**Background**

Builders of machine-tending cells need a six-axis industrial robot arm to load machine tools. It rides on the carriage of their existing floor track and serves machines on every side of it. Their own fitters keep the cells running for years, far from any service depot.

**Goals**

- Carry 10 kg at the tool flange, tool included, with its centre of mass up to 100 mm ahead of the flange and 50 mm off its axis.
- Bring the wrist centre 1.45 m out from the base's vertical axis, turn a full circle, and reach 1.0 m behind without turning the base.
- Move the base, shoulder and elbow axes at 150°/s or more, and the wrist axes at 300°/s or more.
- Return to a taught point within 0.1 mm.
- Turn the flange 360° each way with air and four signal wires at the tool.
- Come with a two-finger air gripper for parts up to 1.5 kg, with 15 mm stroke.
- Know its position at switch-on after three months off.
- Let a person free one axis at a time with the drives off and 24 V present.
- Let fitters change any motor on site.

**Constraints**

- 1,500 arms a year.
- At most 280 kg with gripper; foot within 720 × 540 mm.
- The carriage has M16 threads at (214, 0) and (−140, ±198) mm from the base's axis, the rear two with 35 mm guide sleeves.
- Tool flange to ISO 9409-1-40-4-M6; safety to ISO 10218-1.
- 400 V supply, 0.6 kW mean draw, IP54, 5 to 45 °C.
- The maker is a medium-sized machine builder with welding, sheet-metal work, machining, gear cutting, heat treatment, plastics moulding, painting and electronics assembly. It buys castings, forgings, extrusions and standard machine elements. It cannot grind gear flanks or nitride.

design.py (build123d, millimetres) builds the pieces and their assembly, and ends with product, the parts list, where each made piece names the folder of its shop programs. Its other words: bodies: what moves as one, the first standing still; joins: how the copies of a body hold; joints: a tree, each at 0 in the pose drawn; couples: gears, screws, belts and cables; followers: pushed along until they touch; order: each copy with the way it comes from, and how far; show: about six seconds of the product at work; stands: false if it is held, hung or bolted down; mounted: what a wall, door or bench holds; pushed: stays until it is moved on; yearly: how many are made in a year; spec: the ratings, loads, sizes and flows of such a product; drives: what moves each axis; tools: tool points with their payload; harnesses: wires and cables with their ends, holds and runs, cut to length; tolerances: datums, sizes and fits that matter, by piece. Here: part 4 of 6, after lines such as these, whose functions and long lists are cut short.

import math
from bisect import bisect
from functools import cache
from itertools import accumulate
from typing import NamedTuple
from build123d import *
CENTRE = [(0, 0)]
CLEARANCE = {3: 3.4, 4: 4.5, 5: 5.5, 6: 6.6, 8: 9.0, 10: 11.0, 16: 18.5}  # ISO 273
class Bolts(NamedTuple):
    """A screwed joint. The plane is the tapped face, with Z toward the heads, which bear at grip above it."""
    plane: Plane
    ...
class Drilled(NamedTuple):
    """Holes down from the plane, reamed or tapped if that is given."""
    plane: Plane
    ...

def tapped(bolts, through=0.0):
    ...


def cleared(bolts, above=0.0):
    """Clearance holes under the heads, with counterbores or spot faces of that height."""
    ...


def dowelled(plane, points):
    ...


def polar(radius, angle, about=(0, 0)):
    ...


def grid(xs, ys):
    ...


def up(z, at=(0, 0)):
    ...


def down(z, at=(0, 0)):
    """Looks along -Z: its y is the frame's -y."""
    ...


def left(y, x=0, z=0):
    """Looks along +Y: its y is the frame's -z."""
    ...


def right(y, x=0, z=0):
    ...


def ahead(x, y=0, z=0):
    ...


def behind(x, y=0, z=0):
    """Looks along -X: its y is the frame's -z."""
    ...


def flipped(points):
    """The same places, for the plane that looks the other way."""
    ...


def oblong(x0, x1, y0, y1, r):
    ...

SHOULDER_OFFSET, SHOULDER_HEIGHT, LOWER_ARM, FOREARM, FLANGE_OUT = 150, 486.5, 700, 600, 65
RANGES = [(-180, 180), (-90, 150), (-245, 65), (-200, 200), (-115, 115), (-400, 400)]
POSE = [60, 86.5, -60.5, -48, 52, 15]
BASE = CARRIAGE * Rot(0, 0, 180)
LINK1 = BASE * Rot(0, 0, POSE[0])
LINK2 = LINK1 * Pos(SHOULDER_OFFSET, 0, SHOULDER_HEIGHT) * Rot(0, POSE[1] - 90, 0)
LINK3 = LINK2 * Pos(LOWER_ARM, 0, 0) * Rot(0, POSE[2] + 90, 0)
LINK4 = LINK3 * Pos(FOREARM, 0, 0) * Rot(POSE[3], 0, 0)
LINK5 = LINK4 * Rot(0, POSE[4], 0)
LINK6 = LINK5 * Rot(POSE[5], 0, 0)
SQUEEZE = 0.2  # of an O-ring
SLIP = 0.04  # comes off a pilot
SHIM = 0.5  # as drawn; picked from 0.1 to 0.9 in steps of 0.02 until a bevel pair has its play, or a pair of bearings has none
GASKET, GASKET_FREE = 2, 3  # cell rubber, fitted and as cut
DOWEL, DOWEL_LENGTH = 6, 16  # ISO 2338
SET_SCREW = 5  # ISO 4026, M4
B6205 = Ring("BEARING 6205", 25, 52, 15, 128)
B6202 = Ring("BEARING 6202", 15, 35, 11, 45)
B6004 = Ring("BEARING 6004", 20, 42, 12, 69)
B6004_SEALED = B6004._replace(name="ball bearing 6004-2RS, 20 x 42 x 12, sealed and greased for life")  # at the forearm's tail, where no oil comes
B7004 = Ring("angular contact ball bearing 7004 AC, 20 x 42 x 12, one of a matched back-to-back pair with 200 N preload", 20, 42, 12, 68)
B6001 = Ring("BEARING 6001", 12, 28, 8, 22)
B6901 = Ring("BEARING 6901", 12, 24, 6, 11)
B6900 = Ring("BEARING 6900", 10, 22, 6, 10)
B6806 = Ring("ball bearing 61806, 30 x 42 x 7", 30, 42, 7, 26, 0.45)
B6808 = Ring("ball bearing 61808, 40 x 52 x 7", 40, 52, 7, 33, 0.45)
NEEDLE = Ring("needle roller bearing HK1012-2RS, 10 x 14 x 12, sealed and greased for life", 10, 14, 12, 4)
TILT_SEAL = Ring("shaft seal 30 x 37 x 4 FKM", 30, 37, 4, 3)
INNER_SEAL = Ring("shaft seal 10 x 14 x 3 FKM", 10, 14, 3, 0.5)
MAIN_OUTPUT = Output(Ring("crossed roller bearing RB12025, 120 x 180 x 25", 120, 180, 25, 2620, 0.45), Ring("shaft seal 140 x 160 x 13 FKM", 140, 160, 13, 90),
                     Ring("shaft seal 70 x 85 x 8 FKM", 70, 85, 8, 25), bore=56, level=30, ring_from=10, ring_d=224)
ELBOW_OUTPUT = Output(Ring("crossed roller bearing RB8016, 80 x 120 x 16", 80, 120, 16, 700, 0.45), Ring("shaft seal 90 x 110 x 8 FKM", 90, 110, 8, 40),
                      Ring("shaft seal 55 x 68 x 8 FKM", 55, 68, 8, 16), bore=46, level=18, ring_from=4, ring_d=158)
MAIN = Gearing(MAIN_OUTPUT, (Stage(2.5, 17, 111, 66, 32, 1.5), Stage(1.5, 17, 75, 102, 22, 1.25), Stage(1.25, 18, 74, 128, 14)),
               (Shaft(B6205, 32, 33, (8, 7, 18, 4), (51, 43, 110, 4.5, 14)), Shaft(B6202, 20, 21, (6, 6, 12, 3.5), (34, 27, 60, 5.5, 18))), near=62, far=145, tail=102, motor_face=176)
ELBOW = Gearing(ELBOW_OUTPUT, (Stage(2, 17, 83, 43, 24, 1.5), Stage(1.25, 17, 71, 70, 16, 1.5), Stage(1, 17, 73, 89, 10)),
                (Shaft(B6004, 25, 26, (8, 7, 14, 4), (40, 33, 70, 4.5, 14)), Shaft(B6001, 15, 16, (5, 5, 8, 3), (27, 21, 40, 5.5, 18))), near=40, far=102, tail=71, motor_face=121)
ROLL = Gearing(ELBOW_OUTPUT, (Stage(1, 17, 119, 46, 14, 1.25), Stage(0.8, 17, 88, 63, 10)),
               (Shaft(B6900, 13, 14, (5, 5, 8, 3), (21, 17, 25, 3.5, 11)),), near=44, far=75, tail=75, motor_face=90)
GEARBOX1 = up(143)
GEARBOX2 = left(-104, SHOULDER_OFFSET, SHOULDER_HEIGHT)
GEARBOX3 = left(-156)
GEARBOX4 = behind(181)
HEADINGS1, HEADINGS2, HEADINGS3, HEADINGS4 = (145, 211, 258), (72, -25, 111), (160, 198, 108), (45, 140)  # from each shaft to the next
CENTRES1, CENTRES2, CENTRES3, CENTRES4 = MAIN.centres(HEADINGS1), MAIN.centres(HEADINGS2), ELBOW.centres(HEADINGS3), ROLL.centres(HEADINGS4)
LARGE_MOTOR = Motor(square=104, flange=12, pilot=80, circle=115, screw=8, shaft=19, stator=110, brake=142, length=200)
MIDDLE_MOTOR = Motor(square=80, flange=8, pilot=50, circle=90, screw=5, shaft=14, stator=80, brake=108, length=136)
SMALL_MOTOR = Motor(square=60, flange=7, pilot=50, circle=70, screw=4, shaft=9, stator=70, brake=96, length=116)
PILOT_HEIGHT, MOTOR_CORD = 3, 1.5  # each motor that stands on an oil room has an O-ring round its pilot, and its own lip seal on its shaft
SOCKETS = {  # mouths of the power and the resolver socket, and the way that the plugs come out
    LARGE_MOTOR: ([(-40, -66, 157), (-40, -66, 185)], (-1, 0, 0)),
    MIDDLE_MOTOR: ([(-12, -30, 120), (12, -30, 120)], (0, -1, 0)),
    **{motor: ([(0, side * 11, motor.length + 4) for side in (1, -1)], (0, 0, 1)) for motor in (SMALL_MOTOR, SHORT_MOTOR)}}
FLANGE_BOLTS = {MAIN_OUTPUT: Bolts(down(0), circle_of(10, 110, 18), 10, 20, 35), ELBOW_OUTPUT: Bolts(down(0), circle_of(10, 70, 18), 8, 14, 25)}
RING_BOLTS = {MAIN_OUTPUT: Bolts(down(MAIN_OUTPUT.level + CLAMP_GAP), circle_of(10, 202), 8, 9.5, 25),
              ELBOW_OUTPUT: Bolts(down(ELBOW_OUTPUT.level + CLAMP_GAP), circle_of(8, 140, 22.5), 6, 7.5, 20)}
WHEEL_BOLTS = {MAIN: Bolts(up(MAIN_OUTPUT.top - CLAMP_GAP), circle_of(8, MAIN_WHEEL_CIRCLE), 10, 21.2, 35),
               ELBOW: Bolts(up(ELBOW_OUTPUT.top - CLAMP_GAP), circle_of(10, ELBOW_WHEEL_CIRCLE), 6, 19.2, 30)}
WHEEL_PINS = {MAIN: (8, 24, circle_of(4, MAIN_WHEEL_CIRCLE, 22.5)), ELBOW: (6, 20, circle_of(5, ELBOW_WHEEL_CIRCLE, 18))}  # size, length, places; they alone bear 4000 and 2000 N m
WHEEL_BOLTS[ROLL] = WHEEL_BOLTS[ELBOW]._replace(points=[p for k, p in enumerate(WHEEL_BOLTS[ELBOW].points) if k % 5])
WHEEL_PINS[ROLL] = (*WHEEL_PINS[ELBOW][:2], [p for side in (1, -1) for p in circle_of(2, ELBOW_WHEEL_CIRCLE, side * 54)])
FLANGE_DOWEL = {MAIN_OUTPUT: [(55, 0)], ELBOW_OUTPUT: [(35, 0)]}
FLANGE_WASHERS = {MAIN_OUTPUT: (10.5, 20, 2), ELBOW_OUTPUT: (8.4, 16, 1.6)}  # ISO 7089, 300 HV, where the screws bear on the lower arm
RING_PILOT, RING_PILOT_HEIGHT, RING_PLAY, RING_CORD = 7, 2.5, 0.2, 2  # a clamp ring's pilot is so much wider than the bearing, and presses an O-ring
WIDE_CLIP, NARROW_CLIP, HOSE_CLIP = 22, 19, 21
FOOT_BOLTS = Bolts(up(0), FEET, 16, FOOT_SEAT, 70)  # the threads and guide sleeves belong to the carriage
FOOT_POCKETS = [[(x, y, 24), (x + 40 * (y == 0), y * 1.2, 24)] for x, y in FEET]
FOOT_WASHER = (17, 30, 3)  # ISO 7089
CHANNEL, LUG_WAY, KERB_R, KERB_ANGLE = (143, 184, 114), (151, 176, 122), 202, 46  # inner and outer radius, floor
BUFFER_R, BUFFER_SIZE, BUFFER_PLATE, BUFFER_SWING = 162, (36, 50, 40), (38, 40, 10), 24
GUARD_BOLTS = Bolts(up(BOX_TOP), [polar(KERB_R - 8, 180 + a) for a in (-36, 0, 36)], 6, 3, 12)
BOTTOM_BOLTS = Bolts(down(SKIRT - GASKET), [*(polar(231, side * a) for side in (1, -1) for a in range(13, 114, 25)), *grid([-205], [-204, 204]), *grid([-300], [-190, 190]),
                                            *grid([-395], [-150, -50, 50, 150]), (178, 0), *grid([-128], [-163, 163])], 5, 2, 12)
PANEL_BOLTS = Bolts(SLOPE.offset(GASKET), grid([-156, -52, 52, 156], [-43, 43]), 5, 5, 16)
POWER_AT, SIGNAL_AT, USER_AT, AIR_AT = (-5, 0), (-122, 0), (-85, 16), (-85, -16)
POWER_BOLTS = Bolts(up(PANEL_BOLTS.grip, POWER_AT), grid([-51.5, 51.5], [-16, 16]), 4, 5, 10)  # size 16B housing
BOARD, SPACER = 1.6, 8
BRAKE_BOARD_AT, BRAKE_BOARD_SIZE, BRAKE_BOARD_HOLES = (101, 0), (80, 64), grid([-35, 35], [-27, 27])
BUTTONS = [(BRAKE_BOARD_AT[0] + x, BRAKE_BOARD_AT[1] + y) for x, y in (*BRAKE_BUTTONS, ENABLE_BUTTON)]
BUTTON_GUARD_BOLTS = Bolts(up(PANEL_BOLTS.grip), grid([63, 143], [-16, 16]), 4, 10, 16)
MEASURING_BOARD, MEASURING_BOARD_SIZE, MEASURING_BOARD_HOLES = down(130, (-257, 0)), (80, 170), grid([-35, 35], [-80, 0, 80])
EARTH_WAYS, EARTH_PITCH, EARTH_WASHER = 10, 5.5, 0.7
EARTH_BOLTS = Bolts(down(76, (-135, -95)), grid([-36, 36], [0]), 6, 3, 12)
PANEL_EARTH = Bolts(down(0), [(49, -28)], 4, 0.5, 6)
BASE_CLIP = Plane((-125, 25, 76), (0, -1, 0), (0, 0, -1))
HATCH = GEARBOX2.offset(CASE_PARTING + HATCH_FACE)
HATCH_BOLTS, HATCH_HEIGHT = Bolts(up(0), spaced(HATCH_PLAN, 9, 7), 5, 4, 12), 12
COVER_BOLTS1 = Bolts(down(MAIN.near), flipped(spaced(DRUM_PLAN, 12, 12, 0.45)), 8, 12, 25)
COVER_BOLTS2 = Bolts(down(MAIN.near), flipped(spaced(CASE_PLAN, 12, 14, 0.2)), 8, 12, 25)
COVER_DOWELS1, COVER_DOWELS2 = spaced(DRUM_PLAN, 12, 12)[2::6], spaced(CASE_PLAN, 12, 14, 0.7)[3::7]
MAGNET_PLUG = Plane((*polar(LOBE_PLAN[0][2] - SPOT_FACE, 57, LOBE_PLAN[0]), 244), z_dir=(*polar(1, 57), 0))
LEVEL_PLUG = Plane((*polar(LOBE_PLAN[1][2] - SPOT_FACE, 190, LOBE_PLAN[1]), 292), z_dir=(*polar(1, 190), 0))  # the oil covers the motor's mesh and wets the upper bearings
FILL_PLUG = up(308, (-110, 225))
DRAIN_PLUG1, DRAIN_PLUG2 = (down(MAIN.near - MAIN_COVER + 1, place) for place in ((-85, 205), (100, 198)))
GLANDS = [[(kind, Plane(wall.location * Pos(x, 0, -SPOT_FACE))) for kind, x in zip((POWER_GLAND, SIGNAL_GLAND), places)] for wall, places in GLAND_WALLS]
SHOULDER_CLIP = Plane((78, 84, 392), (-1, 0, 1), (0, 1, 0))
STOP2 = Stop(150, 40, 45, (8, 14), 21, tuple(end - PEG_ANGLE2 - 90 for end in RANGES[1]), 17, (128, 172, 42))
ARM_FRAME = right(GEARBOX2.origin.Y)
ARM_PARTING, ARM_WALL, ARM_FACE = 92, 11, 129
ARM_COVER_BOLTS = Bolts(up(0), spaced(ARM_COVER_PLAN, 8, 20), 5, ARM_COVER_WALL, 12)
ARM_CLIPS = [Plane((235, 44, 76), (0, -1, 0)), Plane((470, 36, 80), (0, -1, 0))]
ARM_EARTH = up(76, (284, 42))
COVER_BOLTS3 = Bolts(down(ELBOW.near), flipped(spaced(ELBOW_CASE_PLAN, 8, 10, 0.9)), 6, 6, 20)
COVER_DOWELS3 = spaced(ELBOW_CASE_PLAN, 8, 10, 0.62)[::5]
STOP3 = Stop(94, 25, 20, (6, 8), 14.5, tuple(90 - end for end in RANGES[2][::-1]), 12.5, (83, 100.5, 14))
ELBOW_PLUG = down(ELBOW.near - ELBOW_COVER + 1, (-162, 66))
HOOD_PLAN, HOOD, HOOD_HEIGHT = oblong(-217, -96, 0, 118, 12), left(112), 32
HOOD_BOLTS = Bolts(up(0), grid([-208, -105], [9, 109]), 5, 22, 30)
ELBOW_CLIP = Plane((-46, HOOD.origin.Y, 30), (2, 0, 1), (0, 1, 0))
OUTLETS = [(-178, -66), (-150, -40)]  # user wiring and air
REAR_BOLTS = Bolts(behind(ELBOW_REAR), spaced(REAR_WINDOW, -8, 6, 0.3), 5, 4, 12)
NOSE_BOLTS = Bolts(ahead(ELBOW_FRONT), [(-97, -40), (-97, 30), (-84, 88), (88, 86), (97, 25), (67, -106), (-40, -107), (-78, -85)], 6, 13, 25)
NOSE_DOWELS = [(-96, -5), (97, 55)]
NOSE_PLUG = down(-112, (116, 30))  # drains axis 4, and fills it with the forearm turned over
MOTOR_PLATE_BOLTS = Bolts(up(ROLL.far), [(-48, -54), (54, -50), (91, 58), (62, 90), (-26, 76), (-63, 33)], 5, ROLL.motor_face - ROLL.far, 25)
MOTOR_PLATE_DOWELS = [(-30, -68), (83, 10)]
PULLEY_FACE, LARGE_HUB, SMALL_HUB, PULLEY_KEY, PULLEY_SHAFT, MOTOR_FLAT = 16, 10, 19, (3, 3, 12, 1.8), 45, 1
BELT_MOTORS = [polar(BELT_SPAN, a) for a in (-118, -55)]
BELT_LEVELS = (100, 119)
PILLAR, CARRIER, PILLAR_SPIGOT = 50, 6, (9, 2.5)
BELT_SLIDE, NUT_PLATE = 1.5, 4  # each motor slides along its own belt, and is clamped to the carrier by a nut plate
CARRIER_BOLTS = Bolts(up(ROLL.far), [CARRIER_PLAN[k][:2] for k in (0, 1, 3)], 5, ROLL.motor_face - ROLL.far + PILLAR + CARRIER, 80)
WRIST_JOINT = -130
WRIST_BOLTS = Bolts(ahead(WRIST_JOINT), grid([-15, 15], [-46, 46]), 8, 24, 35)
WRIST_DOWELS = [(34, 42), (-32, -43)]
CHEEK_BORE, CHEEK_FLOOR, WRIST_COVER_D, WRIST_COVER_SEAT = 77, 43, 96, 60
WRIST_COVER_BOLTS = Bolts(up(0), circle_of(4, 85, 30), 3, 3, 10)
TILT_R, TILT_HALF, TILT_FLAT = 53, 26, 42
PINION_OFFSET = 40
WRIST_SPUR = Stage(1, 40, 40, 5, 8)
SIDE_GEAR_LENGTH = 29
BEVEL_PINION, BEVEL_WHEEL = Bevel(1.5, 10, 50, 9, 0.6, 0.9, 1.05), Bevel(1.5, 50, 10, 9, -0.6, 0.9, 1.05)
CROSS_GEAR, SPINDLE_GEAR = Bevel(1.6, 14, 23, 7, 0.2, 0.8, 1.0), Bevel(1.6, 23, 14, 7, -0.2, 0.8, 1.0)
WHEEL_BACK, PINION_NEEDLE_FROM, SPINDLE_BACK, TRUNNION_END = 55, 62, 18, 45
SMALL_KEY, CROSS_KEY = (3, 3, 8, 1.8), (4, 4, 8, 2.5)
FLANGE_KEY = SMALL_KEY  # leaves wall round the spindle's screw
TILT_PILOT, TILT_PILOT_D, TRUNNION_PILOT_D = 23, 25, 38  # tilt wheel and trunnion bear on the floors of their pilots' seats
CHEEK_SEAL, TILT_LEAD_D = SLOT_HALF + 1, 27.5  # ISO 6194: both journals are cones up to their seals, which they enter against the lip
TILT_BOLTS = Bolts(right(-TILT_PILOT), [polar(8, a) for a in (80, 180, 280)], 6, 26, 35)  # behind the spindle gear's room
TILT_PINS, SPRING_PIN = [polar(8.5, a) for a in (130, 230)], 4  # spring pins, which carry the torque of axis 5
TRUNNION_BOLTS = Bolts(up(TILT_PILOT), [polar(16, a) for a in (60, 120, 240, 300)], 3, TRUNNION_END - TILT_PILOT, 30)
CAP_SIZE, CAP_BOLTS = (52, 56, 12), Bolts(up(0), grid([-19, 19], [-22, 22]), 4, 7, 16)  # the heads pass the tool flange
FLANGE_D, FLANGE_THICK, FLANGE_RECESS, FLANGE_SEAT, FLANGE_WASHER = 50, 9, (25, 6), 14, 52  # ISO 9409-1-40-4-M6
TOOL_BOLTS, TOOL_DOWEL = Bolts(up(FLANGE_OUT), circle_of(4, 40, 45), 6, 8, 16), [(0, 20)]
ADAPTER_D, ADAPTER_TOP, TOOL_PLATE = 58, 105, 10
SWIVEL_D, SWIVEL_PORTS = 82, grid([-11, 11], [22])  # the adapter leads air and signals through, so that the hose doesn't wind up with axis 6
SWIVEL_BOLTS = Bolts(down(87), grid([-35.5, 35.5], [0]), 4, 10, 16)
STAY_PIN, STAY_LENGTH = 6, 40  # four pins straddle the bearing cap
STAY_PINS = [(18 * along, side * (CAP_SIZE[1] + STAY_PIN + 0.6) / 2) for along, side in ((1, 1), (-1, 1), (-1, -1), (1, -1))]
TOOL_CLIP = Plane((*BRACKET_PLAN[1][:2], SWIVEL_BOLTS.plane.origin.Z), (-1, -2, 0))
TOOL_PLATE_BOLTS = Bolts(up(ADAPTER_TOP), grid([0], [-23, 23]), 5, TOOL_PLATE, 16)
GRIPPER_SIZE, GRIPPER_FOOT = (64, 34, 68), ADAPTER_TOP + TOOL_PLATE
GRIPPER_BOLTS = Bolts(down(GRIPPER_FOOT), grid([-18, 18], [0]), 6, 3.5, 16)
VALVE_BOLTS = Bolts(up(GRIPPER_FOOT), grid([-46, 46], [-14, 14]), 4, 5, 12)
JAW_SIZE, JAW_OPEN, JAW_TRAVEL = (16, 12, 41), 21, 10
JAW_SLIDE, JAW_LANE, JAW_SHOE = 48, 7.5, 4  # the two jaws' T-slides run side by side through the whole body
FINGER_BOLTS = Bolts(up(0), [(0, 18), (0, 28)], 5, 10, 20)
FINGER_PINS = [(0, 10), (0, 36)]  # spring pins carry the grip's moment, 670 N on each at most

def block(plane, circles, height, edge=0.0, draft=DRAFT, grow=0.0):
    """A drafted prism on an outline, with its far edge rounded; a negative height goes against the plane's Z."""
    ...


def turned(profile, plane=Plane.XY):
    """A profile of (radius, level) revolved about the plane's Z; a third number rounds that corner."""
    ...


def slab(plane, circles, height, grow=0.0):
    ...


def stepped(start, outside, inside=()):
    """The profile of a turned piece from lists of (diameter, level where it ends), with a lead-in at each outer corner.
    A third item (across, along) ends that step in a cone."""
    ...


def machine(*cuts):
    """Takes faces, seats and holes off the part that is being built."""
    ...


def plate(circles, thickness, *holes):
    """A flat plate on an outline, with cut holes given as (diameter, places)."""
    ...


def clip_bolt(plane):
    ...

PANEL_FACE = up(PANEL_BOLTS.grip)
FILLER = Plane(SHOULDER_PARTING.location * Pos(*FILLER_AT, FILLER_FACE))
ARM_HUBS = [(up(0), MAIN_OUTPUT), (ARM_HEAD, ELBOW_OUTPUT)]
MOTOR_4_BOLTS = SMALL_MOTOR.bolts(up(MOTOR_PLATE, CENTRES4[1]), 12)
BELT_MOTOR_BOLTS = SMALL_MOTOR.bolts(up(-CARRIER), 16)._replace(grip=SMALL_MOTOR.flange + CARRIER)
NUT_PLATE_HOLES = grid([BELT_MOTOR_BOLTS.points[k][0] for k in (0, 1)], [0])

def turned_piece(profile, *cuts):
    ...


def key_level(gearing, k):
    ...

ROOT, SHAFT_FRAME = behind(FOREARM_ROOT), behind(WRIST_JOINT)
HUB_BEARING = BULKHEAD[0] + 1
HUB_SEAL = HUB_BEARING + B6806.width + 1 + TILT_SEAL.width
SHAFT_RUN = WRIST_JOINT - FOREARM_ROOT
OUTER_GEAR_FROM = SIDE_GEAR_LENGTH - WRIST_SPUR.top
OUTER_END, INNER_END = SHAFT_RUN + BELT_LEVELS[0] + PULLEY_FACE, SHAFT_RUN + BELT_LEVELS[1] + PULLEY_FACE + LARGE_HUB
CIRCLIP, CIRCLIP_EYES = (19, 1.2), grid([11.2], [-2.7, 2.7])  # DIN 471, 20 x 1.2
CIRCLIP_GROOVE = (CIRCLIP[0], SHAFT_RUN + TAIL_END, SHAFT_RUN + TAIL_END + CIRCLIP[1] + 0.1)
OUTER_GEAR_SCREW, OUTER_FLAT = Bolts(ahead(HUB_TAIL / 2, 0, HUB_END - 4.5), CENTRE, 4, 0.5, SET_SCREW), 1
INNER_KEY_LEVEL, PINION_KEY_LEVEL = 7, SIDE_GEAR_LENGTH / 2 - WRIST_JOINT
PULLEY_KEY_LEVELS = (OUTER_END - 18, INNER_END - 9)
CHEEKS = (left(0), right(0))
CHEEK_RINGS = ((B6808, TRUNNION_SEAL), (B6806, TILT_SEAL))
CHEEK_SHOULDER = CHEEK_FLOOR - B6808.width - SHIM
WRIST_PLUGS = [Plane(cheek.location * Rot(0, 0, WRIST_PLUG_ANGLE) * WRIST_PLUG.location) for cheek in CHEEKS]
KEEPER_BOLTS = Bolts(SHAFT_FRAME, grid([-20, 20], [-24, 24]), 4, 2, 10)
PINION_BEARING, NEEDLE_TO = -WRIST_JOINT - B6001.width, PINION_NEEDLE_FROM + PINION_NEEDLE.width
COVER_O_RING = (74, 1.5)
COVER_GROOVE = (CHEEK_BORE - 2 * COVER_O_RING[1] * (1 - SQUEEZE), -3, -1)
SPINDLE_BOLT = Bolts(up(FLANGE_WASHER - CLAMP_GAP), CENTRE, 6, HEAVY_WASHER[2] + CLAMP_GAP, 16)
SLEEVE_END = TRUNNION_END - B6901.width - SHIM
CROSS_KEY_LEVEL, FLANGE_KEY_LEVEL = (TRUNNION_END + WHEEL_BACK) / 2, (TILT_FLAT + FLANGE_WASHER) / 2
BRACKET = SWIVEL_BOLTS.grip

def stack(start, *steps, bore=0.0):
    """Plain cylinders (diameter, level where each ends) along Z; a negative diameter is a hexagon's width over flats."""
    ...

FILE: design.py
def make_earth_bar():
    half = EARTH_WAYS * EARTH_PITCH / 2 + 1
    with BuildPart() as part:
        add(plate([(*p, 6) for p in EARTH_BOLTS.points], EARTH_BOLTS.grip, (CLEARANCE[6], EARTH_BOLTS.points)))
        add(slab(up(0), oblong(-half, half, -6, 6, 1), 10))
        with Locations((0, 0, 11.5)), GridLocations(EARTH_PITCH, 0, EARTH_WAYS, 1):
            Cylinder(2.4, 3)
    return part.part


def make_buffer_block():
    with BuildPart() as part:
        Box(*BUFFER_SIZE)
    return part.part


def make_damper(stop):
    return turned([(0, -stop.stud[1]), (stop.stud[0] / 2, -stop.stud[1]), (stop.stud[0] / 2, 0), (stop.d / 2, 0), (stop.d / 2, stop.length, 3), (0, stop.length)])


def make_washer(bore, outside, thickness):
    return stack(0, (outside, thickness), bore=bore)


def make_circlip():
    with BuildPart() as part:
        with BuildSketch():
            with Locations((-0.5, 0)):
                Circle(CIRCLIP[0] / 2 + 2.1)
            with Locations(*CIRCLIP_EYES):
                Circle(2)
                Circle(1, mode=Mode.SUBTRACT)
            Circle(CIRCLIP[0] / 2, mode=Mode.SUBTRACT)
            Rectangle(CIRCLIP[0], 1.6, align=(Align.MIN, Align.CENTER), mode=Mode.SUBTRACT)
        extrude(amount=CIRCLIP[1])
    return part.part


def make_wave_spring(shaft):
    outside, bore, _, fitted, _ = shaft.spring
    return make_washer(bore, outside, fitted)  # its waves are left off


def make_diamond_pin():
    """The second pin of a pair: its free half is relieved along X, the line to the first."""
    with BuildPart() as part:
        add(stack(0, (DOWEL + 0.02, DOWEL_LENGTH / 2 - 0.5), (DOWEL - 1, DOWEL_LENGTH / 2)))
        with BuildSketch(up(DOWEL_LENGTH / 2)):
            Circle((DOWEL - SLIP) / 2)
            Polygon((2.1, 0), (0, 4), (-2.1, 0), (0, -4), mode=Mode.INTERSECT)
        extrude(amount=DOWEL_LENGTH / 2)
    return part.part


def make_outlet():
    """An angled bulkhead fitting whose mouth looks along +X."""
    with BuildPart() as part:
        add(stack(-20, (16, 0), (-19, 5), (16, 22)))
        add(ahead(0, 0, 13) * stack(0, (13, 22)))
    return part.part


def make_filler_cap():
    with BuildPart() as part:
        add(stack(-12, (16, 0), (26, 14)))
        with BuildSketch(up(14)):
            Circle(17)
            with PolarLocations(14, 3, 60):
                Circle(10)
        extrude(amount=14)
    return part.part

def swivel_track(play):
    """The outside of the rotor, with the collar that carries the stator."""
    level = SWIVEL_BOLTS.plane.origin.Z
    return [(ADAPTER_D + play, level + 5 - play), (ADAPTER_D + 4 + play, level + 11 + play), (ADAPTER_D + play, ADAPTER_TOP)]


def make_swivel_rotor():
    return turned_piece(stepped(FLANGE_OUT - 4, [(FLANGE_RECESS[0] - SLIP, FLANGE_OUT), *swivel_track(0)]),
                        *cleared(TOOL_BOLTS, ADAPTER_TOP - FLANGE_OUT), tapped(TOOL_PLATE_BOLTS), dowelled(down(FLANGE_OUT), flipped(TOOL_DOWEL)))


def make_swivel_stator():
    with BuildPart() as part:
        add(turned(stepped(SWIVEL_BOLTS.plane.origin.Z, [(SWIVEL_D, ADAPTER_TOP - 1)])))
        add(stack(FLANGE_OUT, *swivel_track(SLIP)), mode=Mode.SUBTRACT)
        machine(tapped(SWIVEL_BOLTS))
    return part.part


def jaw_slide(length, play=0.0):
    """A T-section along X, under the gripper's face."""
    with BuildPart() as part:
        with Locations((0, 0, -8)):
            Box(length, 12 + play, 6 + play)
            Box(length, 7 + play, 8, align=(Align.CENTER, Align.CENTER, Align.MIN))
    return part.part


def make_gripper_body():
    width, depth, height = GRIPPER_SIZE
    with BuildPart() as part:
        add(block(up(GRIPPER_FOOT), oblong(-width / 2, width / 2, -depth / 2, depth / 2, 3), height, draft=0))
        slot = jaw_slide(JAW_SLIDE + JAW_TRAVEL, SLIP)
        add([Pos(0, side * JAW_LANE, GRIPPER_FOOT + height) * slot for side in (-1, 1)], mode=Mode.SUBTRACT)
        machine(tapped(GRIPPER_BOLTS))
    return part.part


def make_gripper_jaw():
    width, depth, height = JAW_SIZE
    with BuildPart() as part:
        add(Pos(JAW_TRAVEL / 2 - JAW_OPEN, JAW_LANE) * jaw_slide(JAW_SLIDE))
        for middle, across, foot, top in ((JAW_LANE, 7, 0, JAW_SHOE), (0, 2 * JAW_LANE + 10, 0.5, JAW_SHOE), (0, depth, JAW_SHOE, height)):
            with BuildSketch(up(foot, (0, middle))):
                Rectangle(width, across)
            extrude(amount=top - foot)
        machine(tapped(FINGER_BOLTS.seen_from(right(-depth / 2)), depth), Drilled(right(-depth / 2), FINGER_PINS, SPRING_PIN, depth + 1))
    return part.part


def make_valve(height):
    with BuildPart() as part:
        add(plate(oblong(-10, 10, -19, 19, 2), VALVE_BOLTS.grip, (CLEARANCE[4], grid([0], [-14, 14]))))
        add(block(up(0), oblong(-10, 10, -9, 9, 2), height, edge=1, draft=0))
    return part.part


# ---------------------------------------------------------------- fitting: each copy's place, body, joins and step
# Outer rings (a transition fit), seals, dowels and spring pins are drawn at their nominal size and joined as "press"

PLACES, BODIES, JOINS, JOINTS, COUPLES, MOTORS = {}, {"base": []}, [], [], [], {}
X, Y, Z = Vector(1, 0, 0), Vector(0, 1, 0), Vector(0, 0, 1)


def at(frame, *point):
    return [round(v, 3) for v in (frame * Pos(*point)).position]


def way(frame, direction):
    return [round(v, 6) for v in (frame * Pos(Vector(direction).normalized())).position - frame.position]


def put(piece, link, *places, pressed=None):
    """Adds copies of a piece to a body and gives their names."""
    names = []
    for place in places:
        PLACES.setdefault(piece, []).append(place)
        names.append(f"{piece}-{len(PLACES[piece])}")
    BODIES.setdefault(link, []).extend(names)
    JOINS.extend([name, pressed[0], "press"] for name in names if pressed)
    return names


def step(copies, frame=None, direction=Z, travel=0):
    return {"put": copies, "from": way(frame, direction), "travel": travel} if travel else {"put": copies}


def group(name, steps, frame, direction, travel):
    return [{"group": name, "steps": steps}, step([f"@{name}"], frame, direction, travel)]


def screws(bolts, frame, link, piece=None):
    return step(put(piece or f"Screw M{bolts.size}x{bolts.length}", link, *bolts.heads(frame)), frame * bolts.plane.location, Z, bolts.length + 2)


def dowels(frame, points, link, seat):
    """Pairs of a round and a diamond pin; a lone pin pairs with the pilot at the origin."""
    frame, pins = frame * Pos(0, 0, -DOWEL_LENGTH / 2), []
    for a, b in zip(points[::2], points[1::2]) if points[1:] else [(*CENTRE, *points)]:
        if a in points:
            pins += put("Dowel", link, frame * Pos(*a), pressed=seat)
        pins += put("Diamond pin", link, frame * Pos(*b) * Rot(0, 0, math.degrees(math.atan2(b[1] - a[1], b[0] - a[0]))), pressed=seat)
    return step(pins, frame, Z, DOWEL_LENGTH)


BEARING_NAMES = {B6205: "Bearing 6205", B6202: "Bearing 6202", B6004: "Bearing 6004", B6001: "Bearing 6001", B6901: "Bearing 6901", B6900: "Bearing 6900",
                 B7004: "Bearing 7004", B6806: "Bearing 6806", B6808: "Bearing 6808", B6004_SEALED: "Bearing 6004-2RS",
                 MAIN_OUTPUT.bearing: "Main bearing", ELBOW_OUTPUT.bearing: "Elbow bearing"}


def bearing(kind, place, housing, shaft):
    """housing and shaft: the body, and the copy that the ring is pressed to, or None where it slides in its seat."""
    name = BEARING_NAMES[kind]
    return put(f"{name} outer ring", housing[0], place, pressed=housing[1]) + put(f"{name} inner ring", shaft[0], place, pressed=shaft[1])


def seal(kind, place, link, seat, direction):
    return step(put(f"Shaft seal {kind.bore}", link, place, pressed=seat), place, direction, 30)


def o_ring(bore, cord, face, link):
    """Lies squeezed under a face."""
    return step(put(f"O-ring {bore}x{cord}", link, face * Pos(0, 0, -cord * (1 - SQUEEZE) / 2)), face, Z, 15)


def set_screws(frame, shaft, rise, hub, link):
    """The first bears on the key or flat, which stands rise above the shaft; the second on the shaft."""
    sides = [(frame * Rot(0, 0, a), shaft / 2 + lift) for a, lift in ((0, rise), (90, 0))]
    return [step(put("Set screw, thread lock", link, side * ahead(tip + SET_SCREW, 0, -hub / 2).location), side, X, 36) for side, tip in sides]


def shim(bore, frame, level, link, travel):
    return step(put(f"Shim {bore}", link, frame * Pos(0, 0, level)), frame, Z, travel)


def key(size, frame, seat, level, link):
    return step(put(f"Key {size[0]}x{size[1]}x{size[2]}", link, frame * Pos(seat / 2 - size[3], 0, level)), frame, X, 8)


def hinge(name, on, moves, frame, axis=Z, **more):
    JOINTS.append({"name": name, "type": "hinge", "on": on, "moves": moves, "at": at(frame, 0, 0, 0), "axis": way(frame, axis), **more})


def geared(name, on, frame, drive, ratio, follower, driver):
    hinge(name, on, name, frame)
    COUPLES.append({"follows": name, "drive": drive, "ratio": ratio, "between": [follower[0], driver[0]]})


def meshing(angle, teeth, heading, other):
    """The angle of a gear with other teeth that lies toward heading from one that stands at angle."""
    return heading + 180 + 180 / other + (heading - angle) * teeth / other


def motor(number, kind, link, frame, rotor_frame):
    stator, rotor = put(f"{kind} stator", link, frame), put(f"{kind} rotor", f"motor {number}", rotor_frame)
    brake, resolver = put(f"{kind} brake", link, frame), put(f"{kind} resolver", link, frame)
    MOTORS[number] = {"frame": frame, "stator": stator[0], "rotor": rotor[0], "resolver": resolver[0]}
    return stator + rotor + brake + resolver


def train(number, prefix, gearing, frame, output_frame, headings, link, sense, wheel):
    """The shafts of a train from its final wheel on. Gives each shaft's steps, those of the springs, and the frame of the motor's pinion."""
    offset = (frame.inverse() * output_frame * Pos(1, 0, 0)).position
    angle, drive, shafts, springs = math.degrees(math.atan2(offset.Y, offset.X)), f"axis {number}", [], []
    wheels = ("second wheel", "first wheel")[-len(gearing.shafts):]
    for k, (stage, heading, centre) in enumerate(zip(gearing.stages, headings, gearing.centres(headings))):
        angle = meshing(angle, stage.wheel, heading, stage.pinion)
        place, ratio = frame * Pos(*centre) * Rot(0, 0, angle), -stage.wheel / stage.pinion * (1 if k else sense)
        if k == len(gearing.shafts):
            return shafts, springs, place * Pos(0, 0, gearing.motor_face), (drive, ratio, wheel)
        sizes, kind = gearing.shafts[k], ("pinion shaft", "layshaft")[k]
        name = f"{kind} {number}"
        shaft = put(f"{prefix} {kind}", name, place)
        geared(name, link, place, drive, ratio, shaft, wheel)
        wheel, drive = put(f"{prefix} {wheels[k]}", name, place, pressed=shaft), name
        bearings = [step(bearing(sizes.bearing, place * Pos(0, 0, level), (link, None), (name, shaft)), frame, side, 25)
                    for level, side in ((gearing.near - sizes.bearing.width, -Z), (gearing.far, Z))]
        shafts.append((name, [step(shaft), key(sizes.key, place, sizes.seat, key_level(gearing, k), name), step(wheel, frame, Z, 70), *bearings]))
        springs.append(step(put(f"Wave spring {sizes.spring[0]}", link, place * Pos(0, 0, gearing.far + sizes.bearing.width)), frame, -Z, 130))


def output_steps(gearing, prefix, frame, output_frame, link, carried, cover, axle, wheel, shafts, headings, tracks=()):
    """The main bearing, its clamp ring and seal and the axle with its seal tracks go into a cover; the final wheel and the shafts follow together, in mesh."""
    output, ring = gearing.output, put(f"{prefix} clamp ring", link, frame)
    d, length, places = WHEEL_PINS[gearing]
    pins = put(f"Spring pin {d}x{length}", carried, *(output_frame * WHEEL_BOLTS[gearing].plane.location * Pos(*p, -length / 2) for p in places), pressed=axle)
    ring_steps = [step(ring), seal(output.seal, frame * Pos(0, 0, output.ring_from + 3), link, ring, Z)]
    shrunk_on = [step(put(piece, carried, output_frame, pressed=axle), frame, Z, 100) for piece in tracks]
    journal = group(axle[0].lower(), [step(axle), *shrunk_on], frame, -Z, 140) if tracks else [step(axle, frame, -Z, 140)]
    cluster = [step(wheel), *(s for shaft, heading in zip(shafts, headings) for s in group(*shaft, frame, polar(1, heading), 60))]
    return [step(bearing(output.bearing, frame * Pos(0, 0, output.level), (link, cover), (carried, axle)), frame, -Z, 110),
            o_ring(output.bearing.outside + RING_CORD, RING_CORD, frame * down(output.level + RING_PILOT_HEIGHT).location, link),
            *group(ring[0].lower(), ring_steps, frame, -Z, 80), screws(RING_BOLTS[output], frame, link), *journal,
            *group(wheel[0].lower(), cluster, frame, Z, 80), step(pins, frame, Z, 40), screws(WHEEL_BOLTS[gearing], output_frame, carried)]


def gearbox(number, prefix, gearing, frame, output_frame, headings, link, carried, sense, case, bolts, pins, kind, turn):
    """A whole spur gearbox in the case of a link. Gives its steps, and those of its motor."""
    cover, axle, wheel = put(f"Axis {number} gear cover", link, frame), put(f"{prefix} axle", carried, output_frame), put(f"{prefix} final wheel", carried, output_frame)
    shafts, springs, rotor_frame, (drive, ratio, first) = train(number, prefix, gearing, frame, output_frame, headings, link, sense, wheel)
    motor_frame = frame * Pos(*gearing.centres(headings)[-1], gearing.motor_face) * Rot(0, 0, turn)
    parts = motor(number, f"{prefix} motor", link, motor_frame, rotor_frame)
    geared(f"motor {number}", link, rotor_frame, drive, ratio, parts[1:], first)
    steps = [seal(gearing.output.tail_seal, frame * down(gearing.tail + gearing.output.tail_seal.width).location, link, case, Z),
             dowels(frame * down(gearing.near).location, flipped(pins), link, case), *springs,
             *group(f"cover {number}", [step(cover), *output_steps(gearing, prefix, frame, output_frame, link, carried, cover, axle, wheel, shafts, headings),
                                        step(put(f"{prefix} cable liner", carried, output_frame, pressed=axle), frame, -Z, 145)], frame, -Z, 200),
             screws(bolts, frame, link)]
    large = kind == LARGE_MOTOR
    return steps, [o_ring(kind.pilot, MOTOR_CORD, motor_frame, link), step(parts, motor_frame, Z, 190),
                   screws(kind.bolts(up(0), 25 if large else 16), motor_frame, link, "Main motor screw, thread sealant" if large else None)]


def clip(bore, frame, link):
    return [step(put(f"Cable clip {bore}", link, frame), frame, Z, 40), screws(clip_bolt(up(0)), frame, link)]


def screwed_in(piece, link, *frames):
    return [step(put(piece, link, frame), frame, Z, 25) for frame in frames]


LINKS = ["base", "shoulder", "lower arm", "elbow", "forearm", "tilt body", "flange"]
for n, (link_frame, direction) in enumerate(((LINK1, Z), (LINK2, Y), (LINK3, Y), (LINK4, X), (LINK5, Y), (LINK6, X))):
    hinge(f"axis {n + 1}", LINKS[n], LINKS[n + 1], link_frame, direction, range=[end - POSE[n] for end in RANGES[n]])

BOX1, BOX2, BOX3, BOX4 = LINK1 * GEARBOX1.location, LINK1 * GEARBOX2.location, LINK3 * GEARBOX3.location, LINK3 * GEARBOX4.location
ARM, PANEL, TOOL, SHAFTS = LINK2 * ARM_FRAME.location, BASE * PANEL_BOLTS.plane.location, LINK6 * ahead(0).location, LINK4 * SHAFT_FRAME.location
STAY = LINK5 * ahead(0).location


def washered(bolts, washer, frame, link):
    return [step(put(f"Washer M{bolts.size}", link, *bolts.heads(frame)), frame * bolts.plane.location, Z, 10), screws(bolts._replace(grip=bolts.grip + washer[2]), frame, link)]


def fit_base():
    """What goes into the base while it can still be turned over, and the buffer of axis 1."""
    board, bar, middle = BASE * MEASURING_BOARD.location, BASE * EARTH_BOLTS.plane.location, BASE * Pos(-BUFFER_R, 0, CHANNEL[2] + BUFFER_SIZE[2] / 2)
    pad, sides = put("Buffer block", "buffer", middle), [middle * look(side * BUFFER_SIZE[1] / 2, 1.5).location for look, side in ((left, 1), (right, -1))]
    plates = put("Buffer plate", "buffer", *sides)
    JOINS.extend([name, *pad, "glue"] for name in plates)
    hinge("buffer", "base", "buffer", BASE * Pos(0, 0, CHANNEL[2]), range=[-BUFFER_SWING, BUFFER_SWING])
    return [step(put("Measuring board", "base", board), board, Z, 140), screws(Bolts(up(0), MEASURING_BOARD_HOLES, 3, BOARD, 6), board, "base"),
            step(put("Earth bar", "base", bar), bar, Z, 70), screws(EARTH_BOLTS, BASE, "base"), *clip(WIDE_CLIP, BASE * BASE_CLIP.location, "base"),
            *group("buffer", [step(pad), *(step([name], side, Z, 10) for name, side in zip(plates, sides))], BASE, Z, 60),
            step(put("Buffer guard", "base", BASE * GUARD_BOLTS.plane.location), BASE, Z, 20), screws(GUARD_BOLTS, BASE, "base")]


def fit_shoulder():
    case, base = put("Shoulder case", "shoulder", LINK1), put("Base", "base", BASE)
    seat = BASE * GEARBOX1.location
    first, motor_1 = gearbox(1, "Main", MAIN, BOX1, seat, HEADINGS1, "shoulder", "base", -1, case, COVER_BOLTS1, COVER_DOWELS1, LARGE_MOTOR, 180)
    second, motor_2 = gearbox(2, "Main", MAIN, BOX2, LINK2 * left(GEARBOX2.origin.Y).location, HEADINGS2, "shoulder", "lower arm", 1, case, COVER_BOLTS2, COVER_DOWELS2, LARGE_MOTOR, 0)
    unit = [step(case), *second, *first, *screwed_in("Vent plug", "shoulder", LINK1 * FILL_PLUG.location), *screwed_in("Magnetic plug", "shoulder", LINK1 * MAGNET_PLUG.location),
            *screwed_in("Oil plug", "shoulder", LINK1 * LEVEL_PLUG.location, BOX1 * DRAIN_PLUG1.location, BOX2 * DRAIN_PLUG2.location),
            *screwed_in("Large damper", "shoulder", *(BOX2 * seat.plane.location for seat in STOP2.seats)),
            *screwed_in("Filler cap", "shoulder", LINK1 * FILLER.location), *clip(WIDE_CLIP, LINK1 * SHOULDER_CLIP.location, "shoulder"),
            *(s for pair in GLANDS for kind, plane in pair for s in screwed_in(f"Cable gland M{kind.size}", "shoulder", LINK1 * plane.location))]
    return [step(base), *fit_base(), dowels(seat, FLANGE_DOWEL[MAIN_OUTPUT], "base", base), *group("gearbox unit", unit, BASE, Z, 80),
            screws(FLANGE_BOLTS[MAIN_OUTPUT], seat, "base"), *motor_1, *motor_2]


def fit_lower_arm():
    arm = put("Lower arm", "lower arm", ARM)
    steps = [step(arm), *(dowels(ARM * down(hub.origin.Z, (hub.origin.X, 0)).location, FLANGE_DOWEL[output], "lower arm", arm) for hub, output in ARM_HUBS),
             *(s for plane in ARM_CLIPS for s in clip(NARROW_CLIP, ARM * plane.location, "lower arm")),
             step(put("Earth lock washer", "lower arm", ARM * ARM_EARTH.location), ARM, Z, 70), step(ARM_EARTH_SCREW, ARM, Z, 70)]
    return [*group("lower arm", steps, ARM, Z, 110), *washered(FLANGE_BOLTS[MAIN_OUTPUT]._replace(plane=up(0)), FLANGE_WASHERS[MAIN_OUTPUT], ARM, "lower arm")]


CROSS_RATIO = SPINDLE_GEAR.teeth / CROSS_GEAR.teeth
CROSS_ANGLE = 180 / CROSS_GEAR.teeth - CROSS_RATIO * POSE[5]
BEVEL_RATIO = BEVEL_WHEEL.teeth / BEVEL_PINION.teeth


def fit_tilt_body(housing):
    """The tilt body with the flange, and what goes into the two cheeks. Gives the steps and both bevel wheels."""
    frame, cross, cap_frame = LINK5 * right(0).location, LINK5 * left(0).location * Rot(0, 0, CROSS_ANGLE), LINK5 * ahead(TILT_FLAT).location
    drum, spindle, shaft = put("Tilt body", "tilt body", frame), put("Flange spindle", "flange", TOOL), put("Cross shaft", "cross shaft", cross)
    cap, trunnion = put("Bearing cap", "tilt body", cap_frame), put("Trunnion", "tilt body", LINK5 * left(0).location)
    geared("cross shaft", "tilt body", cross, "axis 6", -CROSS_RATIO, shaft, spindle)
    tilt_wheel, turn_wheel = put("Tilt bevel wheel", "tilt body", frame * Pos(0, 0, PINION_OFFSET)), put("Turn bevel wheel", "cross shaft", cross * Pos(0, 0, PINION_OFFSET), pressed=shaft)
    spindle_steps = [step(spindle), shim(B7004.bore, TOOL, SPINDLE_BACK - SHIM, "flange", 40),
                     *(step(bearing(B7004, TOOL * Pos(0, 0, SPINDLE_BACK + k * B7004.width), ("tilt body", drum), ("flange", spindle)), TOOL, Z, 40) for k in (0, 1)),
                     key(FLANGE_KEY, TOOL, FLANGE_SEAT, FLANGE_KEY_LEVEL, "flange"),
                     *group("bearing cap", [step(cap), seal(TILT_SEAL, cap_frame * down(CAP_SIZE[2] - 1).location, "tilt body", cap, -Z)], TOOL, Z, 20),
                     step(put("Tool flange", "flange", TOOL, pressed=spindle), TOOL, Z, 20),
                     step(put("Flange washer", "flange", TOOL * Pos(0, 0, FLANGE_WASHER)), TOOL, Z, 20), step(put("Spindle screw, thread lock", "flange", *SPINDLE_BOLT.heads(TOOL)), TOOL, Z, 18)]
    # The spindle is finished on the bench, and pressed in by the corners of its cap, which bears on the outer rings.
    drum_steps = [step(drum), *group("spindle", spindle_steps, TOOL, Z, 40), screws(CAP_BOLTS, cap_frame, "tilt body")]
    steps, carried = [], []
    for cheek, (ring, lip), journal in zip(CHEEKS, CHEEK_RINGS, (trunnion, tilt_wheel)):
        side = LINK4 * cheek.location
        steps += [seal(lip, side * Pos(0, 0, CHEEK_SEAL), "forearm", housing, Z), step(put(f"Cheek shim {ring.outside}", "forearm", side * Pos(0, 0, CHEEK_SHOULDER)), side, Z, 35)]
        carried.append(step(bearing(ring, side * Pos(0, 0, CHEEK_SHOULDER + SHIM), ("forearm", None), ("tilt body", journal)), side, -Z, 25))
    inner, outer = (step(bearing(B6901, cross * Pos(0, 0, z), ("tilt body", trunnion), ("cross shaft", shaft)), cross, Z, 40) for z in (TILT_PILOT, SLEEVE_END + SHIM))
    shaft_steps = [step(shaft), shim(B6901.bore, cross, TILT_PILOT - SHIM, "cross shaft", 40), inner,
                   step(put("Spacer sleeve", "cross shaft", cross), cross, Z, 30), shim(B6901.bore, cross, SLEEVE_END, "cross shaft", 20)]
    trunnion_steps = [step(trunnion), carried[0], *group("cross shaft", shaft_steps, cross, -Z, 45), outer, shim(B6901.bore, cross, TRUNNION_END, "cross shaft", 15),
                      key(CROSS_KEY, cross, B6901.bore, CROSS_KEY_LEVEL, "cross shaft"), step(turn_wheel, cross, Z, 25)]
    pins = put("Spring pin", "tilt body", *(frame * Pos(*p, TILT_PILOT - DOWEL_LENGTH / 2) for p in TILT_PINS), pressed=drum)
    steps += [*group("tilt body", drum_steps, LINK4, X, 120), *group("trunnion", trunnion_steps, cross, Z, 60), screws(TRUNNION_BOLTS, LINK5 * left(0).location, "tilt body"),
              step(pins, frame, Z, 55), *group("tilt wheel", [step(tilt_wheel), carried[1]], frame, Z, 50), screws(TILT_BOLTS, LINK5, "tilt body")]
    for name, side in zip(("left cover", "right cover"), (LINK4 * cheek.offset(WRIST_COVER_SEAT).location for cheek in CHEEKS)):
        cord = put("O-ring {}x{}".format(*COVER_O_RING), "forearm", side * Pos(0, 0, sum(COVER_GROOVE[1:]) / 2))
        steps += [*group(name, [step(put("Wrist cover", "forearm", side)), step(cord, side, -Z, 6)], side, Z, 15), screws(WRIST_COVER_BOLTS, side, "forearm")]
    return [*steps, *screwed_in("Wrist oil plug", "forearm", *(LINK4 * plug.location for plug in WRIST_PLUGS))], tilt_wheel, turn_wheel


def fit_wrist(forearm):
    """Gives the steps that put the outer shaft and then the wrist on the forearm, and the shafts' frames."""
    housing = put("Wrist housing", "forearm", LINK4)
    closing, tilt_wheel, turn_wheel = fit_tilt_body(housing)
    steps, gears, frames = [step(housing), dowels(SHAFTS, flipped(WRIST_DOWELS), "forearm", housing)], [], []
    for name, side, wheel, drive, turn in (("tilt pinion", -1, tilt_wheel, "axis 5", POSE[4]), ("turn pinion", 1, turn_wheel, "cross shaft", POSE[4] + CROSS_ANGLE)):
        angle = 180 / BEVEL_PINION.teeth - side * BEVEL_RATIO * turn
        frame = LINK4 * behind(0, side * PINION_OFFSET).location * Rot(0, 0, angle)
        pinion = put("Bevel pinion", name, frame)
        geared(name, "forearm", frame, drive, -side * BEVEL_RATIO, pinion, wheel)  # the turn pinion follows the sum of cross shaft and axis 5
        pinion_steps = [step(pinion), shim(B6001.bore, frame, PINION_BEARING - SHIM, name, 45),
                        step(bearing(B6001, frame * Pos(0, 0, PINION_BEARING), ("forearm", None), (name, pinion)), frame, Z, 45), key(CROSS_KEY, frame, B6001.bore, PINION_KEY_LEVEL, name)]
        steps += [step(put("Pinion needle bearing", "forearm", frame * Pos(0, 0, PINION_NEEDLE_FROM), pressed=housing), frame, Z, 75), *group(name, pinion_steps, frame, Z, 110)]
        gears.append(put("Side gear", name, frame * (up(-WRIST_JOINT) if side > 0 else down(SIDE_GEAR_LENGTH - WRIST_JOINT)).location, pressed=pinion))
        frames.append(SHAFTS * Rot(0, 0, meshing(angle, WRIST_SPUR.wheel, 90 + 90 * side, WRIST_SPUR.pinion)))
    outer, inner = put("Outer shaft", "outer shaft", frames[0]), put("Inner shaft", "inner shaft", frames[1])
    hub = frames[0] * Pos(0, 0, OUTER_GEAR_FROM)
    outer_gear, inner_gear = put("Outer gear", "outer shaft", hub, pressed=outer), put("Inner gear", "inner shaft", frames[1], pressed=inner)
    geared("outer shaft", "forearm", SHAFTS, "tilt pinion", -1, outer_gear, gears[0])
    geared("inner shaft", "forearm", SHAFTS, "turn pinion", -1, inner_gear, gears[1])
    inner_steps = [step(inner), key(SMALL_KEY, frames[1], NEEDLE.bore, INNER_KEY_LEVEL, "inner shaft"), step(inner_gear, SHAFTS, -Z, 25),
                   step(put("Thrust washer", "inner shaft", SHAFTS * Pos(0, 0, WRIST_SPUR.top)), SHAFTS, Z, 430)]
    outer_steps = [step(outer), step(outer_gear, SHAFTS, -Z, 50), step(put("Set screw, thread lock", "outer shaft", *OUTER_GEAR_SCREW.heads(hub)), hub, X, 10),
                   step(bearing(B6806, SHAFTS * Pos(0, 0, HUB_BEARING), ("forearm", None), ("outer shaft", outer_gear)), SHAFTS, Z, 380),
                   seal(INNER_SEAL, SHAFTS * down(OUTER_GEAR_FROM + INNER_SEAL.width + 1).location, "outer shaft", outer, Z),
                   step(put("Needle bearing", "outer shaft", SHAFTS * Pos(0, 0, OUTER_END - NEEDLE.width), pressed=outer), SHAFTS, Z, 15)]
    steps += [step(bearing(B6900, SHAFTS * Pos(0, 0, -B6900.width), ("forearm", housing), ("inner shaft", None)), SHAFTS, Z, 10),
              step(put("Bearing keeper", "forearm", SHAFTS), SHAFTS, Z, 35), screws(KEEPER_BOLTS, LINK4, "forearm"), *group("inner shaft", inner_steps, SHAFTS, Z, 45),
              step(gears[0], SHAFTS, Z, 35), step(gears[1], SHAFTS, Z, 35)]
    circlip = put("Circlip", "outer shaft", SHAFTS * Pos(0, 0, CIRCLIP_GROOVE[1]))
    return [seal(TILT_SEAL, SHAFTS * down(HUB_SEAL).location, "forearm", forearm, Z), *group("outer shaft", outer_steps, SHAFTS, -Z, 420),
            step(bearing(B6004_SEALED, SHAFTS * Pos(0, 0, CIRCLIP_GROOVE[1] - B6004.width), ("forearm", forearm), ("outer shaft", outer)), SHAFTS, Z, 75), step(circlip, SHAFTS, Z, 35),
            *group("wrist", steps, LINK4, X, 450), screws(WRIST_BOLTS, LINK4, "forearm"), *closing], frames

def fit_upper_arm():
    housing, nose, forearm = put("Elbow housing", "elbow", LINK3), put("Axis 4 housing", "elbow", LINK3), put("Forearm", "forearm", LINK4)
    head, root = LINK2 * left(GEARBOX3.origin.Y, LOWER_ARM).location, LINK4 * ROOT.location
    third, motor_3 = gearbox(3, "Elbow", ELBOW, BOX3, head, HEADINGS3, "elbow", "lower arm", -1, housing, COVER_BOLTS3, COVER_DOWELS3, MIDDLE_MOTOR, 0)
    plate_frame, carrier_frame = BOX4 * Pos(0, 0, ROLL.far), BOX4 * Pos(0, 0, ROLL.motor_face + PILLAR)
    wheel, wall = put("Roll final wheel", "forearm", root), put("Motor plate", "elbow", plate_frame)
    shafts, springs, rotor_frame, (drive, ratio, first) = train(4, "Roll", ROLL, BOX4, root, HEADINGS4, "elbow", -1, wheel)
    motor_4 = motor(4, "Roll motor", "elbow", BOX4 * Pos(*CENTRES4[1], ROLL.motor_face), rotor_frame)
    geared("motor 4", "elbow", rotor_frame, drive, ratio, motor_4[1:], first)
    wrist, shaft_frames = fit_wrist(forearm)
    front = [step(nose), dowels(plate_frame, [*MOTOR_PLATE_DOWELS, *flipped(NOSE_DOWELS)], "elbow", nose),
             *output_steps(ROLL, "Elbow", BOX4, root, "elbow", "forearm", nose, forearm, wheel, shafts, HEADINGS4, ("Root seal ring", "Tail seal ring")),
             *group("motor plate", [step(wall), *springs, seal(ROLL.output.tail_seal, plate_frame * down(ROLL.output.tail_seal.width).location, "elbow", wall, Z)],
                    BOX4, Z, 30),
             screws(MOTOR_PLATE_BOLTS, BOX4, "elbow"), o_ring(SMALL_MOTOR.pilot, MOTOR_CORD, MOTORS[4]["frame"], "elbow"), step(motor_4, BOX4, Z, 40),
             screws(MOTOR_4_BOLTS, plate_frame, "elbow", "Motor screw, thread sealant"), *screwed_in("Oil plug", "elbow", LINK3 * NOSE_PLUG.location),
             *wrist]
    belts = []
    drives = ((5, "Outer", "Wrist motor", B6004.bore, False), (6, "Inner", "Flange motor", NEEDLE.bore, True))
    for (number, name, kind, bore, flip), frame, centre, level, key_at in zip(drives, shaft_frames, BELT_MOTORS, BELT_LEVELS, PULLEY_KEY_LEVELS):
        seat, link, rotor = (down(level + PULLEY_FACE) if flip else up(level)).location, f"{name.lower()} shaft", f"motor {number}"
        large_frame, small_frame, motor_frame = frame * Pos(0, 0, SHAFT_RUN) * seat, BOX4 * Pos(*centre) * seat, carrier_frame * Pos(*centre, CARRIER)
        small_frame = small_frame * down(PULLEY_FACE).location
        large, small = put(f"{name} pulley", link, large_frame), put("Motor pulley", rotor, small_frame)
        front += [key(PULLEY_KEY, frame, bore, key_at, link), step(large, BOX4, Z, 170), *set_screws(large_frame, bore, PULLEY_KEY[1] - PULLEY_KEY[3], LARGE_HUB, link)]
        parts = motor(number, kind, "elbow", motor_frame, motor_frame)
        belt = put("Timing belt", "elbow", BOX4 * Pos(0, 0, level + 0.5) * Rot(0, 0, math.degrees(math.atan2(centre[1], centre[0]))))
        hinge(rotor, "elbow", rotor, motor_frame)
        COUPLES.append({"follows": rotor, "drive": link, "between": [*small, *large], "belt": belt[0]})  # the motor follows the sum of its shaft and axis 4
        nuts = [step(put("Nut plate", "elbow", motor_frame * Pos(x, 0, -CARRIER - NUT_PLATE) * Rot(0, 0, 90)), BOX4, -Y, 70) for x, _ in NUT_PLATE_HOLES]
        belts += [*group(rotor, [step(parts), step(small, BOX4, -Z, 50), *set_screws(small_frame, SMALL_MOTOR.shaft, -MOTOR_FLAT, SMALL_HUB, rotor)], BOX4, Z, 60),
                  {"put": belt, "in_place": "wound"},  # the endless belt is slipped over both pulleys while its motor stands inward
                  *nuts, screws(BELT_MOTOR_BOLTS, motor_frame, "elbow")]
    front += [step(put("Pillar", "elbow", *(BOX4 * Pos(*p, ROLL.motor_face) for p in CARRIER_BOLTS.points)), BOX4, Z, 130),
              step(put("Motor carrier", "elbow", carrier_frame), BOX4, Z, 80), screws(CARRIER_BOLTS, BOX4, "elbow"), *belts]
    steps = [step(housing), *third, *motor_3, *screwed_in("Oil plug", "elbow", BOX3 * ELBOW_PLUG.location), *screwed_in("Small damper", "elbow", *(BOX3 * seat.plane.location for seat in STOP3.seats)),
             *group("forearm", front, LINK3, X, 210), screws(NOSE_BOLTS, LINK3, "elbow"),
             *(s for piece, frame in zip(("User outlet", "Air outlet"), OUTLET_FRAMES) for s in screwed_in(piece, "elbow", frame))]
    return [*group("upper arm", steps, LINK3, Y, 60), *washered(FLANGE_BOLTS[ELBOW_OUTPUT], FLANGE_WASHERS[ELBOW_OUTPUT], head, "lower arm")]


OUTLET_FRAMES = [LINK3 * HOOD.location * Pos(*p) for p in OUTLETS]
SOCKET_FRAMES = {piece: PANEL * Pos(*p, PANEL_BOLTS.grip) for piece, p in (("Signal socket", SIGNAL_AT), ("User socket", USER_AT), ("Air inlet", AIR_AT))}
PANEL_EARTH_SCREW = put("Screw M4x6", "base", *PANEL_EARTH.heads(PANEL))
ARM_EARTH_SCREW = put("Screw M6x10", "lower arm", ARM * ARM_EARTH.offset(EARTH_WASHER).location)


def gasket(piece, link, frame):
    """Lies squeezed under the cover that has that frame."""
    return step(put(piece, link, frame * Pos(0, 0, -(GASKET + GASKET_FREE) / 2)), frame, Z, 40)


def fit_connector_plate():
    under = PANEL * Pos(*BRAKE_BOARD_AT)
    face, notice = put("Connector plate", "base", PANEL), put("Brake notice", "base", PANEL * PANEL_FACE.location)
    JOINS.append([*notice, *face, "glue"])
    panel = [step(face), step(put("Power socket", "base", PANEL * POWER_BOLTS.plane.location), PANEL, Z, 25), screws(POWER_BOLTS, PANEL, "base"),
             *(s for piece, frame in SOCKET_FRAMES.items() for s in screwed_in(piece, "base", frame)),
             step(put("Button boot", "base", *(PANEL * Pos(*p) for p in BUTTONS), pressed=face), PANEL, Z, 15),
             step(put("Button guard", "base", PANEL * PANEL_FACE.location), PANEL, Z, 15), screws(BUTTON_GUARD_BOLTS, PANEL, "base"),
             step(notice, PANEL, Z, 15),
             step(put("Board spacer", "base", *(under * Pos(*p) for p in BRAKE_BOARD_HOLES)), PANEL, -Z, 20),
             step(put("Brake board", "base", under * Pos(0, 0, -SPACER - BOARD)), PANEL, -Z, 20), screws(Bolts(down(-SPACER), BRAKE_BOARD_HOLES, 3, BOARD, 6), under, "base")]
    earth = [step(put("Panel lock washer", "base", *PANEL_EARTH._replace(grip=0).heads(PANEL)), PANEL, -Z, 20), step(PANEL_EARTH_SCREW, PANEL, -Z, 20)]
    return [gasket("Connector gasket", "base", PANEL), *group("connector plate", panel + earth, PANEL, Z, 40), screws(PANEL_BOLTS, BASE, "base")]


def fit_covers():
    steps = []
    for piece, under, link, frame, bolts in (
            ("Cable cover", None, "shoulder", LINK1 * HATCH.location, HATCH_BOLTS), ("Lower arm cover", "Lower arm gasket", "lower arm", ARM * Pos(0, 0, ARM_FACE + GASKET), ARM_COVER_BOLTS),
            ("Motor hood", None, "elbow", LINK3 * HOOD.location, HOOD_BOLTS), ("Rear cover", None, "elbow", LINK3, REAR_BOLTS),
            ("Bottom plate", "Bottom gasket", "base", BASE * BOTTOM_BOLTS.plane.location, BOTTOM_BOLTS._replace(plane=up(0)))):
        steps += [*([gasket(under, link, frame)] if under else []), step(put(piece, link, frame), frame * bolts.plane.location, Z, 40), screws(bolts, frame, link)]
    return steps


def fit_feet():
    """On site: washers and bolts come in through the open side of each foot's pocket."""
    steps = []
    for head, (foot, mouth) in zip(FOOT_BOLTS.heads(BASE), FOOT_POCKETS):
        aside = [round(80 * v) for v in way(BASE, Vector(mouth) - Vector(foot))]
        steps += [{"put": put(piece, "base", head * Pos(0, 0, level)), "path": [[0, 0, lift], aside]}
                  for piece, level, lift in (("Washer M16", 0, 10), ("Screw M16x70", FOOT_WASHER[2], FOOT_BOLTS.length + 6))]
    return steps


def fit_swivel():
    rotor, seat = put("Swivel rotor", "flange", TOOL), STAY * Pos(SWIVEL_BOLTS.plane.origin)
    bracket = put("Hose bracket", "tilt body", seat * Pos(0, 0, -BRACKET))
    pins = put("Stay pin", "tilt body", *(seat * Pos(*p, -STAY_LENGTH) for p in STAY_PINS), pressed=bracket)
    steps = [step(rotor + put("Swivel stator", "tilt body", STAY)), step(bracket, STAY, -Z, 30), screws(SWIVEL_BOLTS, STAY, "tilt body"), step(pins, STAY, -Z, 10),
             dowels(TOOL * down(FLANGE_OUT).location, flipped(TOOL_DOWEL), "flange", rotor), *clip(HOSE_CLIP, STAY * TOOL_CLIP.location, "tilt body")]
    return [*clip(HOSE_CLIP, LINK3 * ELBOW_CLIP.location, "elbow"), *group("swivel", steps, TOOL, Z, 20), screws(TOOL_BOLTS, TOOL, "flange")]


def fit_gripper():
    unit, fingers = put("Gripper body", "flange", TOOL), []
    for number, side in ((1, 1), (2, -1)):
        link, frame = f"jaw {number}", TOOL * Pos(side * JAW_OPEN, 0, GRIPPER_FOOT + GRIPPER_SIZE[2])
        face = frame * right(-JAW_SIZE[1] / 2).location
        jaw = put("Gripper jaw", link, frame * Rot(0, 0, 90 - 90 * side))
        unit += jaw
        JOINTS.append({"name": link, "type": "slide", "on": "flange", "moves": link, "at": at(frame, 0, 0, 0), "axis": way(TOOL, -side * X), "range": [0, JAW_TRAVEL]})
        fingers += [step(put("Spring pin", link, *(face * Pos(*p, -DOWEL_LENGTH / 2) for p in FINGER_PINS), pressed=jaw), face, Z, 20),
                    step(put("Finger", link, face if side > 0 else face * Pos(0, 0, FINGER_BOLTS.grip) * Rot(0, 180, 0)), face, Z, 20), screws(FINGER_BOLTS, face, link)]
    hand = [step(put("Gripper plate", "flange", TOOL * Pos(0, 0, ADAPTER_TOP))), step(unit, TOOL, Z, 20), screws(GRIPPER_BOLTS, TOOL, "flange"),
            *(step(put(piece, "flange", TOOL * Pos(x, 0, GRIPPER_FOOT)), TOOL, Z, 100) for piece, (x, _) in zip(("Sensor box", "Gripper valve"), VALVE_BOLTS.points[::2])),
            screws(VALVE_BOLTS, TOOL, "flange")]
    return [*group("hand", hand, TOOL, Z, 20), screws(TOOL_PLATE_BOLTS, TOOL, "flange"), *fingers]


ORDER = [*fit_shoulder(), *fit_lower_arm(), *fit_upper_arm(), *fit_connector_plate(), *fit_covers(), *fit_feet(), *fit_swivel(), *fit_gripper()]
